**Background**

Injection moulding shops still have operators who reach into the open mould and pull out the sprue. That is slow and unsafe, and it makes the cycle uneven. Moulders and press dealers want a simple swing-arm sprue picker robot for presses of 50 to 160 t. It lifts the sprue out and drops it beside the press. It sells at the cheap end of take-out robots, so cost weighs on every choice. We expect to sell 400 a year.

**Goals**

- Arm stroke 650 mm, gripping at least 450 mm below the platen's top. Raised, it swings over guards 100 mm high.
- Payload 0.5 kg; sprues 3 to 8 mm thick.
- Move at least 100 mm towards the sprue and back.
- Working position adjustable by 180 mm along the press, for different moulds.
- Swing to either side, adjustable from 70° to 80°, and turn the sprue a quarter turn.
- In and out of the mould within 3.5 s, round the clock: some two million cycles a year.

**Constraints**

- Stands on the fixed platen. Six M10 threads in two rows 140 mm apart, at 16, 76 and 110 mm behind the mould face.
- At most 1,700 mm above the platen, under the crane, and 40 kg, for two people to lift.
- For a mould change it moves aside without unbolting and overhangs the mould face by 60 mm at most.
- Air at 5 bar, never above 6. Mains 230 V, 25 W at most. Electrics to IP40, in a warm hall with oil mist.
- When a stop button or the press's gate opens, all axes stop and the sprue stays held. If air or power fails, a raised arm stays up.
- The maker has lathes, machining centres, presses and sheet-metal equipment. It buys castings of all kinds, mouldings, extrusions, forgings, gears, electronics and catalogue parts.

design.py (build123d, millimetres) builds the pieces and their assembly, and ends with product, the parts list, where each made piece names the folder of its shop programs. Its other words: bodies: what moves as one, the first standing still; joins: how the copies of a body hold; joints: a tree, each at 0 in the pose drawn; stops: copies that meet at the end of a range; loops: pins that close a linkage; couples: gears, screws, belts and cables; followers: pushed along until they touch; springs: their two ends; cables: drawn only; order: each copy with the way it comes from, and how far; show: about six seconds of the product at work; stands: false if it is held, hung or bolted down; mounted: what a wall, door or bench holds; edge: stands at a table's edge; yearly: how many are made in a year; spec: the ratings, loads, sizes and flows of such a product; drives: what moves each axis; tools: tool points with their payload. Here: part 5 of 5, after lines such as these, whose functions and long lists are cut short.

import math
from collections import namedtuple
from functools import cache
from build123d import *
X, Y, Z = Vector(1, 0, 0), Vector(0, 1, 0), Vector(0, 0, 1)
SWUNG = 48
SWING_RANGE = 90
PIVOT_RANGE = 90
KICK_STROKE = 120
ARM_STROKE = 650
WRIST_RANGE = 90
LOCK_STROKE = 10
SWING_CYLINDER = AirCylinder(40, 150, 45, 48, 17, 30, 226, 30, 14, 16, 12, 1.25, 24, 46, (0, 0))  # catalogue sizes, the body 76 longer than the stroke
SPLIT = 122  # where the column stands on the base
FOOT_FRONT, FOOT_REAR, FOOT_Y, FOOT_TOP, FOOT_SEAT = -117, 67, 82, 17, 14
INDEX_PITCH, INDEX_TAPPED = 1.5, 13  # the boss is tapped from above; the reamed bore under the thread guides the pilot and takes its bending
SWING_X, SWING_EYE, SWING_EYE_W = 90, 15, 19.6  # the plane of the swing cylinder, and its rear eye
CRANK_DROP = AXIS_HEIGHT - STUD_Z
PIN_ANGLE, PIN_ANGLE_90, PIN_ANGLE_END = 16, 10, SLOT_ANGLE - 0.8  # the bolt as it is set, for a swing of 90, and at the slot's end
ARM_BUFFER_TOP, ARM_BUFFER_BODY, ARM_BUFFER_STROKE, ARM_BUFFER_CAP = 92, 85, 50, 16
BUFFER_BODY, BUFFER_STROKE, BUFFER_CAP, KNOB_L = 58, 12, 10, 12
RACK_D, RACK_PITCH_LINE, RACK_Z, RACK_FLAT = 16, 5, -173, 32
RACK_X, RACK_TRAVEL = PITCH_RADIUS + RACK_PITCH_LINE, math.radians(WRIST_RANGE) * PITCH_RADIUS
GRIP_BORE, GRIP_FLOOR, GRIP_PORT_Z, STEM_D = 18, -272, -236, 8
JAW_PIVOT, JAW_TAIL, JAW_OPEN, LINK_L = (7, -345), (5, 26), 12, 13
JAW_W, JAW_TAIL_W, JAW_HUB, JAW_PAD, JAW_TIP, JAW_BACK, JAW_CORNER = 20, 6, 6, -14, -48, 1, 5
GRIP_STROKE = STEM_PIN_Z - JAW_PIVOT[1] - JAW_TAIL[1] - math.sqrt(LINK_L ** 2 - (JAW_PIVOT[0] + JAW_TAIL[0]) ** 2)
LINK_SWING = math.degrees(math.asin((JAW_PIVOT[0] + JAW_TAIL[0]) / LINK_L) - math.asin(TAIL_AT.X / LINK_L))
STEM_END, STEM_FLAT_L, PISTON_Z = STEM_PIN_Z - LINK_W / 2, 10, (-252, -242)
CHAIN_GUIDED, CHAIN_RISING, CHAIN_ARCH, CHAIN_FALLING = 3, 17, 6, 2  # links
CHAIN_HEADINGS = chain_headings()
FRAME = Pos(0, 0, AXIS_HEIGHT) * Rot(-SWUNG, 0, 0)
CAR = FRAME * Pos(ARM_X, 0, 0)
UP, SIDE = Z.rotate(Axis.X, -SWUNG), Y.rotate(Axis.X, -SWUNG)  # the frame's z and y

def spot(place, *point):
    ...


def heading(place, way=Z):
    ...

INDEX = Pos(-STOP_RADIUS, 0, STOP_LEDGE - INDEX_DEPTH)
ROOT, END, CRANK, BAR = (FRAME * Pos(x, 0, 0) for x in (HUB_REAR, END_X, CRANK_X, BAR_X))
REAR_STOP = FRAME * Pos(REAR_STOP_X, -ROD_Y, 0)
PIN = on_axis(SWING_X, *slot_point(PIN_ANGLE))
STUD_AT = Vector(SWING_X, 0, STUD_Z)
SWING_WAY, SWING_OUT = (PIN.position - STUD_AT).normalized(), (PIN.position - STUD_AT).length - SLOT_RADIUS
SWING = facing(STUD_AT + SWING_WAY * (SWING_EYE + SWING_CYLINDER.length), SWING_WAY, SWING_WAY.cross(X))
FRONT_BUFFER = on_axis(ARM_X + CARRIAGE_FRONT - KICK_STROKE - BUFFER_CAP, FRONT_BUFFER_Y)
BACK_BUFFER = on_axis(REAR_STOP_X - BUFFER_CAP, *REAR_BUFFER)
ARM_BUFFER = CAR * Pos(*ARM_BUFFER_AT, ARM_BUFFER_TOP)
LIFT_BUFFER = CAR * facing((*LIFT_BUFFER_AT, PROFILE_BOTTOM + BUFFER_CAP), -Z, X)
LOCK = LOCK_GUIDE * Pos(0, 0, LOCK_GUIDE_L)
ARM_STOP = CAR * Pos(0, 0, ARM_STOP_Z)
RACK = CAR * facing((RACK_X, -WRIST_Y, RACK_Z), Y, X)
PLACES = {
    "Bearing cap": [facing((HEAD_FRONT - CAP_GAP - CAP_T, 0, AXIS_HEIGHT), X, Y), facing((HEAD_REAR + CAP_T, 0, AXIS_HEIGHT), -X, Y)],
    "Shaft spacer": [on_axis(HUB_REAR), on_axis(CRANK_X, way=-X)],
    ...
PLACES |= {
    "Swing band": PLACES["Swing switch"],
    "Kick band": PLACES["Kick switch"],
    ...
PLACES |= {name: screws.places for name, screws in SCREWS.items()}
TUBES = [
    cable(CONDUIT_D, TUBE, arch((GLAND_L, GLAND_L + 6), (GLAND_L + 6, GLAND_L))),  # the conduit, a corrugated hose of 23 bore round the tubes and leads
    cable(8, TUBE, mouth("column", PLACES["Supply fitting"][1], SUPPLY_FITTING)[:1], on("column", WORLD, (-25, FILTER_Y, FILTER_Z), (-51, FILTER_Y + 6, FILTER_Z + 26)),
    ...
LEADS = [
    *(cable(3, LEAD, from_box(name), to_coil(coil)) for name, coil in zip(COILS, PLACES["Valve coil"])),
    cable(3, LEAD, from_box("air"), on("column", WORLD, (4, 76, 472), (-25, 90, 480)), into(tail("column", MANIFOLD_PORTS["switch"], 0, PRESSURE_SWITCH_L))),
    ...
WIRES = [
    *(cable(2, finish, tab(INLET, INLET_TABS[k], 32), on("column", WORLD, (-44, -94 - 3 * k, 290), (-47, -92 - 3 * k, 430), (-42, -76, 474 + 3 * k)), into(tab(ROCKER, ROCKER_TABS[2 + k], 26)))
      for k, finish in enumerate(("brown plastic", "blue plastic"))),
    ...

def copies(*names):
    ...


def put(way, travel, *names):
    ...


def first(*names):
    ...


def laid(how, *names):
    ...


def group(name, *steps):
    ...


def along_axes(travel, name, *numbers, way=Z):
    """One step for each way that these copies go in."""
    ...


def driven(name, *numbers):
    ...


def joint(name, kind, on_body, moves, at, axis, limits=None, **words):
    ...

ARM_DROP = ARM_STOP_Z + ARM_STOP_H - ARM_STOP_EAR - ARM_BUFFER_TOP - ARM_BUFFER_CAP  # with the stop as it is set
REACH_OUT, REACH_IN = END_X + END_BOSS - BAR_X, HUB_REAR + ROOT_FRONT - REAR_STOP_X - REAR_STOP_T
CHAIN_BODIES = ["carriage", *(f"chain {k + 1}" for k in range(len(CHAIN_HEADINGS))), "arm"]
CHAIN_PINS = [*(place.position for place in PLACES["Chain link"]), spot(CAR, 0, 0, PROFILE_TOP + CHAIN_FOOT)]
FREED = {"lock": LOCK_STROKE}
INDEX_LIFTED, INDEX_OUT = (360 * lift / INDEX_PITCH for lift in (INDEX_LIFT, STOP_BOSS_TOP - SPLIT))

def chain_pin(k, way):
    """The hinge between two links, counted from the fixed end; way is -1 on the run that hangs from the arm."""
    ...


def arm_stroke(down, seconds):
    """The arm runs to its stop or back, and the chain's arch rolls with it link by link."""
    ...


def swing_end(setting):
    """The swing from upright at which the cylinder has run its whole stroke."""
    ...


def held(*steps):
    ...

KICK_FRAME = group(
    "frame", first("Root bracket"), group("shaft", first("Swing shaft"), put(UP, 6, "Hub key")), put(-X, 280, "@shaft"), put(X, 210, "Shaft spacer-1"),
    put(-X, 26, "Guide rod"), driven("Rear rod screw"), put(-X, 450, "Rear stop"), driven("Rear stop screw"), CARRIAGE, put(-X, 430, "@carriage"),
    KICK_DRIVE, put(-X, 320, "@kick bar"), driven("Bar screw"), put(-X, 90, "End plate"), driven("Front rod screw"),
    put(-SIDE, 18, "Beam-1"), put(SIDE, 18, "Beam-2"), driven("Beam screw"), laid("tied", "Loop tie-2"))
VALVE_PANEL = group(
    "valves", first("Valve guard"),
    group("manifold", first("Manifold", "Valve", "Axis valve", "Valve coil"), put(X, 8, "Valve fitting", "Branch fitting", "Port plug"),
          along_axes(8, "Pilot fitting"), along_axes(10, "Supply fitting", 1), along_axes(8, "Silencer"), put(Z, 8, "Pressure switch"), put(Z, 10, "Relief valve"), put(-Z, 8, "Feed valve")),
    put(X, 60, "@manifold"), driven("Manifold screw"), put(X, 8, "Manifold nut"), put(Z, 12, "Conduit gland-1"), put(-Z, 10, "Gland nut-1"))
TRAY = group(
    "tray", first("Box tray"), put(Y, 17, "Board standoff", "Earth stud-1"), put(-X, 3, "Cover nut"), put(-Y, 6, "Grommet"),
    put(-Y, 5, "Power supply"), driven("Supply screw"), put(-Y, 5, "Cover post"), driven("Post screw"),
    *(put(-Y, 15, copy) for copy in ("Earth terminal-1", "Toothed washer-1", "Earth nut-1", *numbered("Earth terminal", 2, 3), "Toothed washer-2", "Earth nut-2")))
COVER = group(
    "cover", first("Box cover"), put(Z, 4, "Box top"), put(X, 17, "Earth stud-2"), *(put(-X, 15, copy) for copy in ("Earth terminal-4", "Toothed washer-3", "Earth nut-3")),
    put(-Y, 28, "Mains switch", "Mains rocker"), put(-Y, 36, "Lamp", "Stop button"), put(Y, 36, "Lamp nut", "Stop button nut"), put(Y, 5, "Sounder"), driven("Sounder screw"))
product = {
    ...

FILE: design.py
    # Screws, nuts and studs that have no locking insert or toothed washer are fitted with medium threadlocker, the air fittings with sealant.
    "joins": [
        ["Rating plate-1", "Base-1", "glue"], ["Pivot post-1", "Column-1", "press"], ["Piston magnet-1", "Gripper piston-1", "glue"],
        ["Low bearing inner-1", "Wrist shaft-1", "press"], ["Link pin-1", "Gripper piston-1", "press"], *([f"Link pin-{k + 1}", f"Jaw-{k}", "press"] for k in (1, 2)),
        *([pin, cheek, "press"] for pin in copies("Pivot pin") for cheek in copies("Cheek")),
        # Standoffs, studs and cover nuts are self-clinching: the sheet flows into their undercuts
        *([copy, "Box tray-1", "press"] for copy in copies("Board standoff", "Cover nut", "Earth stud-1")), ["Earth stud-2", "Box cover-1", "press"],
        *([dowel, "Arm plate-1", "press"] for dowel in copies("Wrist dowel")), ["Box top-1", "Box cover-1", "weld"],
        ["Mains inlet-1", "Box tray-1", "snap"], ["Mains switch-1", "Box cover-1", "snap"],
        *([band, "Swing cylinder-1", "clamp"] for band in copies("Swing band")), *([band, "Kick cylinder-1", "clamp"] for band in copies("Kick band")),
        ["Grip switch-1", "Gripper body-1", "clamp"], *([tie, "Main cylinder-1", "tie"] for tie in copies("Tube tie")),
    ],
    "joints": [
        # At work the index screw stands tight in its hole and takes the torque; the lever takes up the play, and holds the column when it is turned away.
        joint("pivot", "hinge", "base", "column", (0, 0, SPLIT), Z, (-PIVOT_RANGE, 0), holds_by=["Clamping lever-1", "Pivot post-1"], after={"index": INDEX_LIFTED}),
        joint("index", "screw", "column", "index screw", INDEX.position, Z, (0, INDEX_OUT), pitch=INDEX_PITCH, comes_out=True),
        joint("swing", "hinge", "column", "frame", FRAME.position, -X, (-SWUNG, SWING_RANGE - SWUNG), after={"swing setting": PIN_ANGLE_90 - PIN_ANGLE}),
        joint("swing setting", "hinge", "frame", "crank pin", spot(FRAME, SWING_X, 0, -CRANK_DROP), X, (-PIN_ANGLE_END - PIN_ANGLE, PIN_ANGLE_END - PIN_ANGLE),
              holds_by=["Crank washer-1", "Crank-1"], after={"swing": -SWUNG}),
        joint("cylinder tilt", "hinge", "column", "swing barrel", STUD_AT, X),
        joint("swing stroke", "slide", "swing barrel", "swing rod", SWING.position, SWING_WAY, (-SWING_OUT, SWING_CYLINDER.stroke - SWING_OUT)),
        joint("rear stop", "slide", "frame", "rear stop", REAR_STOP.position, X, (REACH_OUT, REACH_IN), holds_by=["Rear stop-1", "Guide rod-1"], after={"reach": REACH_OUT}),
        joint("reach", "slide", "frame", "kick bar", BAR.position, X, (REACH_OUT, REACH_IN), holds_by=["Kick bar-1", "Guide rod-2"], after={"rear stop": REACH_IN}),
        joint("kick", "slide", "kick bar", "carriage", CAR.position, X, (-KICK_STROKE, 0)),
        joint("front absorber", "slide", "kick bar", "front plunger", FRONT_BUFFER.position, X, (-BUFFER_STROKE, 0)),
        joint("rear absorber", "slide", "carriage", "rear plunger", BACK_BUFFER.position, X, (0, BUFFER_STROKE)),
        joint("arm absorber", "slide", "carriage", "arm plunger", ARM_BUFFER.position, UP, (-ARM_BUFFER_STROKE, 0)),
        joint("lift absorber", "slide", "carriage", "lift plunger", LIFT_BUFFER.position, -UP, (0, BUFFER_STROKE)),
        joint("lock", "slide", "carriage", "lock pin", LOCK.position, -SIDE, (0, LOCK_STROKE)),
        joint("arm", "slide", "carriage", "arm", CAR.position, UP, (-ARM_STROKE, 0), after=FREED | {"arm stop": ARM_STROKE - ARM_DROP}),
        joint("arm stop", "slide", "arm", "arm stop", ARM_STOP.position, UP, (-ARM_DROP, ARM_STROKE - ARM_DROP), holds_by=["Arm stop shoe-1", "Rail-1"]),
        joint("wrist", "hinge", "arm", "wrist", spot(CAR, 0, 0, RACK_Z), UP, (0, WRIST_RANGE)),
        joint("rack", "slide", "arm", "rack", RACK.position, SIDE, (0, RACK_TRAVEL)),
        joint("grip", "slide", "wrist", "piston", spot(CAR, 0, 0, PISTON_Z[0]), -UP, (0, GRIP_STROKE)),
        *(joint(f"jaw {k}", "hinge", "wrist", f"jaw {k}", place.position, -heading(place, X), (0, JAW_OPEN)) for k, place in enumerate(PLACES["Jaw"], 1)),
        *(joint(f"link {k}", "hinge", "piston", f"link {k}", place.position, heading(place), (0, LINK_SWING)) for k, place in enumerate(PLACES["Jaw link"], 1)),
        *(chain_pin(k, 1) for k in range(CHAIN_GUIDED)),
        *(chain_pin(k, -1) for k in range(len(CHAIN_HEADINGS), CHAIN_GUIDED, -1)),
    ],
    "stops": [
        *({"joint": "pivot", "at": at, "between": ["Index screw-1", "Base-1"]} for at in (-PIVOT_RANGE, 0)),
        {"joint": "index", "at": 0, "between": ["Index screw-1", "Base-1"]},
        {"joint": "reach", "at": REACH_OUT, "between": ["Kick bar-1", "End plate-1"]},
        {"joint": "rear stop", "at": REACH_IN, "between": ["Rear stop-1", "Root bracket-1"]},
        {"joint": "arm stop", "at": ARM_STROKE - ARM_DROP, "between": ["Arm stop-1", "End screw-1"]},
        *({"joint": "rack", "at": at, "between": ["Wrist piston-1", cap]} for at, cap in zip((0, RACK_TRAVEL), copies("Wrist cap"))),
        {"joint": "grip", "at": 0, "between": ["Gripper piston-1", "Gripper clamp-1"]},
        {"joint": "grip", "at": GRIP_STROKE, "between": copies("Jaw")},
    ],
    "loops": [
        {"between": ["swing rod", "crank pin"], "at": list(PIN.position), "axis": list(X)},
        *({"between": [f"link {k}", f"jaw {k}"], "at": list(spot(place, 0, *JAW_TAIL)), "axis": list(X)} for k, place in enumerate(PLACES["Jaw"], 1)),
        {"between": CHAIN_BODIES[CHAIN_GUIDED:CHAIN_GUIDED + 2], "at": list(CHAIN_PINS[CHAIN_GUIDED]), "axis": list(X)},
    ],
    "couples": [{"follows": "wrist", "drive": "rack", "ratio": WRIST_RANGE / RACK_TRAVEL, "between": ["Wrist shaft-1", "Wrist piston-1"]}],
    "followers": [
        {"joint": "front absorber", "between": ["Kick absorber plunger-1", "Carriage-1"], "toward": 1},
        {"joint": "rear absorber", "between": ["Kick absorber plunger-2", "Rear stop-1"], "toward": 1},
        {"joint": "arm absorber", "between": ["Arm absorber plunger-1", "Arm stop-1"], "toward": 1},
        {"joint": "lift absorber", "between": ["Kick absorber plunger-3", "Arm plate-1"], "toward": 1},
    ],
    "springs": [{"copy": "Gripper spring-1", "from": ["wrist", list(spot(CAR, 0, 0, GRIP_FLOOR))], "to": ["piston", list(spot(CAR, 0, 0, PISTON_Z[0]))]}],
    # Forces at 5 bar and, as peak, at 6 bar.
    "drives": [
        {"joint": "swing", "by": ["Swing cylinder-1", "Swing rod-1"], "rated": 37, "peak": 44, "speed": 120},  # pulling, at the 90 degree setting; 2.2 J into its cushions
        {"joint": "kick", "by": ["Kick cylinder-1", "Kick rod-1"], "rated": 132, "peak": 158, "speed": 400},
        {"joint": "arm", "by": ["Main cylinder-1", "Main rod-1"], "rated": 132, "peak": 158, "speed": 1200},  # on to an absorber both ways: 14 J down, 6 J up
        {"joint": "lock", "by": ["Lock cylinder-1", "Lock rod-1"], "rated": 100, "peak": 125, "speed": 100},  # air draws the pin back, the spring sets it
        {"joint": "rack", "by": ["Wrist body-1", "Wrist piston-1"], "rated": 90, "peak": 110, "speed": 42},  # 0.7 N m and 300 degrees a second at the wrist; it shares the swing's valve
        {"joint": "grip", "by": ["Gripper body-1", "Gripper piston-1"], "rated": 70, "peak": 95, "speed": 70},
    ],
    "tools": [{"on": "Jaw-1", "at": list(spot(CAR, 0, 0, JAW_PIVOT[1] + JAW_TIP + 15)), "payload_kg": 0.5}],

    # Mains 230 V, 0.2 A: fused inlet, two-pole rocker switch, supply, on fully insulated receptacles; the earth goes to the tray's stud, and from there to the supply's case and the cover's stud.
    # 24 V, 1.1 A from the supply to the board's supply plug; the load is 0.7 A at most. 5 V, 0.1 A from the board's regulator for the controller and the serial line.
    # Valve coils, 8 x 24 V 0.063 A, five at a time: one transistor, diode and plug each on the board, two-core leads through the grommet and the column.
    # The seven coils behind the stop chain have two-pin JST XH plugs; the grip coil's is a two-pin PH and the pressure switch's a three-pin PH, so the three kinds can't be swapped.
    # Stop chain, in series and without the controller: 24 V, pressure switch, stop button, the press's emergency stop, the press's gate, then the arm, kick, swing and lock coils.
    # When it opens, the three 5/3 valves centre and trap the air, so every axis stops where it is, and the lock's valve vents, so the pin springs under the raised arm.
    # On a fading supply that happens at 4 bar; the arm would sink near 2. The lock is drawn back only after the lift has been pressurised. The grip coil keeps its state, and the jaws hold while it is off, so that nothing drops into the mould.
    # Press, 14 pins: emergency stop and gate in, the stop button's second contact out, mould open in, and three relay contacts out (area free, close, eject).
    # The area-free and close relays are fed through pressure switch, stop button and a fourth relay, which only the arm-up or the swung-out switch can hold in.
    # Six switches, each with a plug and an optocoupler on the board: two on the swing directly; two on the kick, arm-up and grip through the conduit to M8 sockets on the carriage;
    # the grip switch goes on through chain and arm to a fifth socket above the wrist.
    # Lamp and buzzer, 24 V 20 mA each: transistor outputs on the panel plug. Pendant: 24 V and RS-485.
    # Air at 5 bar: lockable shut-off and vent valve, filter-regulator, manifold with a relief valve and a non-return valve in the grip's feed, one valve each for grip, lock, arm, kick, and swing with wrist. The button on each flow control frees a stopped axis.
    "cables": TUBES + LEADS + WIRES,
    "order": [step for run in (
        first("Base"), put(-Y, 3, "Rating plate"),
        group("column", first("Column"), put(-Z, 50, "Pivot post"), driven("Head plug")), put(Z, 75, "@column"), put(Z, 42, "Index screw"), put(X, 52, "Clamping lever"),
        put(X, 26, "Cylinder stud"), put(-X, 22, "Swing bearing outer", "Swing bearing inner"), put(-X, 6, "Bearing cap-1"), driven("Bearing cap screw", 1, 2, 3, 4),
        VALVE_PANEL, put(-X, 90, "@valves"), driven("Guard screw"),
        group("filter", first("Regulator", "Filter bowl"), put(X, 10, "Shut-off valve", "Shut-off sleeve"), along_axes(10, "Supply fitting", 2, 3)), put(X, 70, "@filter"), driven("Filter screw"),
        KICK_FRAME, put(-X, 215, "@frame"), put(X, 185, "Bearing sleeve"), put(X, 85, "Rear bearing outer", "Rear bearing inner"),
        put(X, 70, "Bearing cap-2"), driven("Bearing cap screw", 5, 6, 7, 8), put(X, 70, "Shaft spacer-2"), put(UP, 6, "Crank key"),
        group("swing drive", first("Swing cylinder", "Swing rod"), laid("opened", "Swing band"), put(X, 10, "Swing switch"), put(SWING_WAY, 26, "Swing rod nut"),
              put(SWING_WAY, 20, "Rod end", "Rod end ball"), put(X, 18, "Crank bolt"), put(-X, 3, "Pivot washer-2"), driven("Pivot screw", 2), along_axes(8, "Flow control", 1, 2)),
        put(X, 25, "@swing drive"), put(X, 3, "Pivot washer-1"), driven("Pivot screw", 1),
        put(X, 60, "Crank"), put(X, 18, "Shaft washer"), put(X, 15, "Shaft nut"), put(X, 22, "Crank washer"), put(X, 20, "Crank nut"),
        TRAY, put(-Y, 6, "@tray"), driven("Tray screw"), put(-Y, 50, "Control board"), driven("Board screw"),
        put(-Z, 35, "Mains inlet"), put(-Z, 14, "Socket", "Press socket"), put(Z, 12, "Socket nut", "Press socket nut"),
        COVER, put(-Y, 60, "@cover"), driven("Cover front screw"), driven("Cover side screw"),
    ) for step in run],
    "show": held(
        {"move": FREED | {"swing": -SWUNG}, "seconds": 0.9},
        *arm_stroke(True, 0.8),
        {"move": {"kick": -KICK_STROKE}, "seconds": 0.5},
        {"move": {"grip": GRIP_STROKE}, "seconds": 0.3},
        {"move": {"kick": 0}, "seconds": 0.5},
        *arm_stroke(False, 0.8),
        {"move": {"swing": swing_end(PIN_ANGLE) - SWUNG, "rack": RACK_TRAVEL}, "seconds": 0.8},
        *arm_stroke(True, 0.8),
        {"move": {"grip": 0}, "seconds": 0.3},
        *arm_stroke(False, 0.8),
    ),
    "stands": False,
    "mounted": ["Base-1"],  # by six M10 screws into the platen; these, the pendant and the press's lead are left out
    "edge": [-1, 0, -FOOT_FRONT],
    "spec": {
        "grams": 31000, "volts": 230, "watts": 25, "ip": 40,
        "loads": [{"in": body, "bar": 6} for body in copies("Wrist body", "Gripper body")],
        "flows": [{"of": "air", "bar": 6, "in": list(spot(PLACES["Supply fitting"][2], 0, 0, 10)), "out": list(spot(CAR, 0, -7, GRIP_PORT_Z)), "bore": 2}],
    },
}
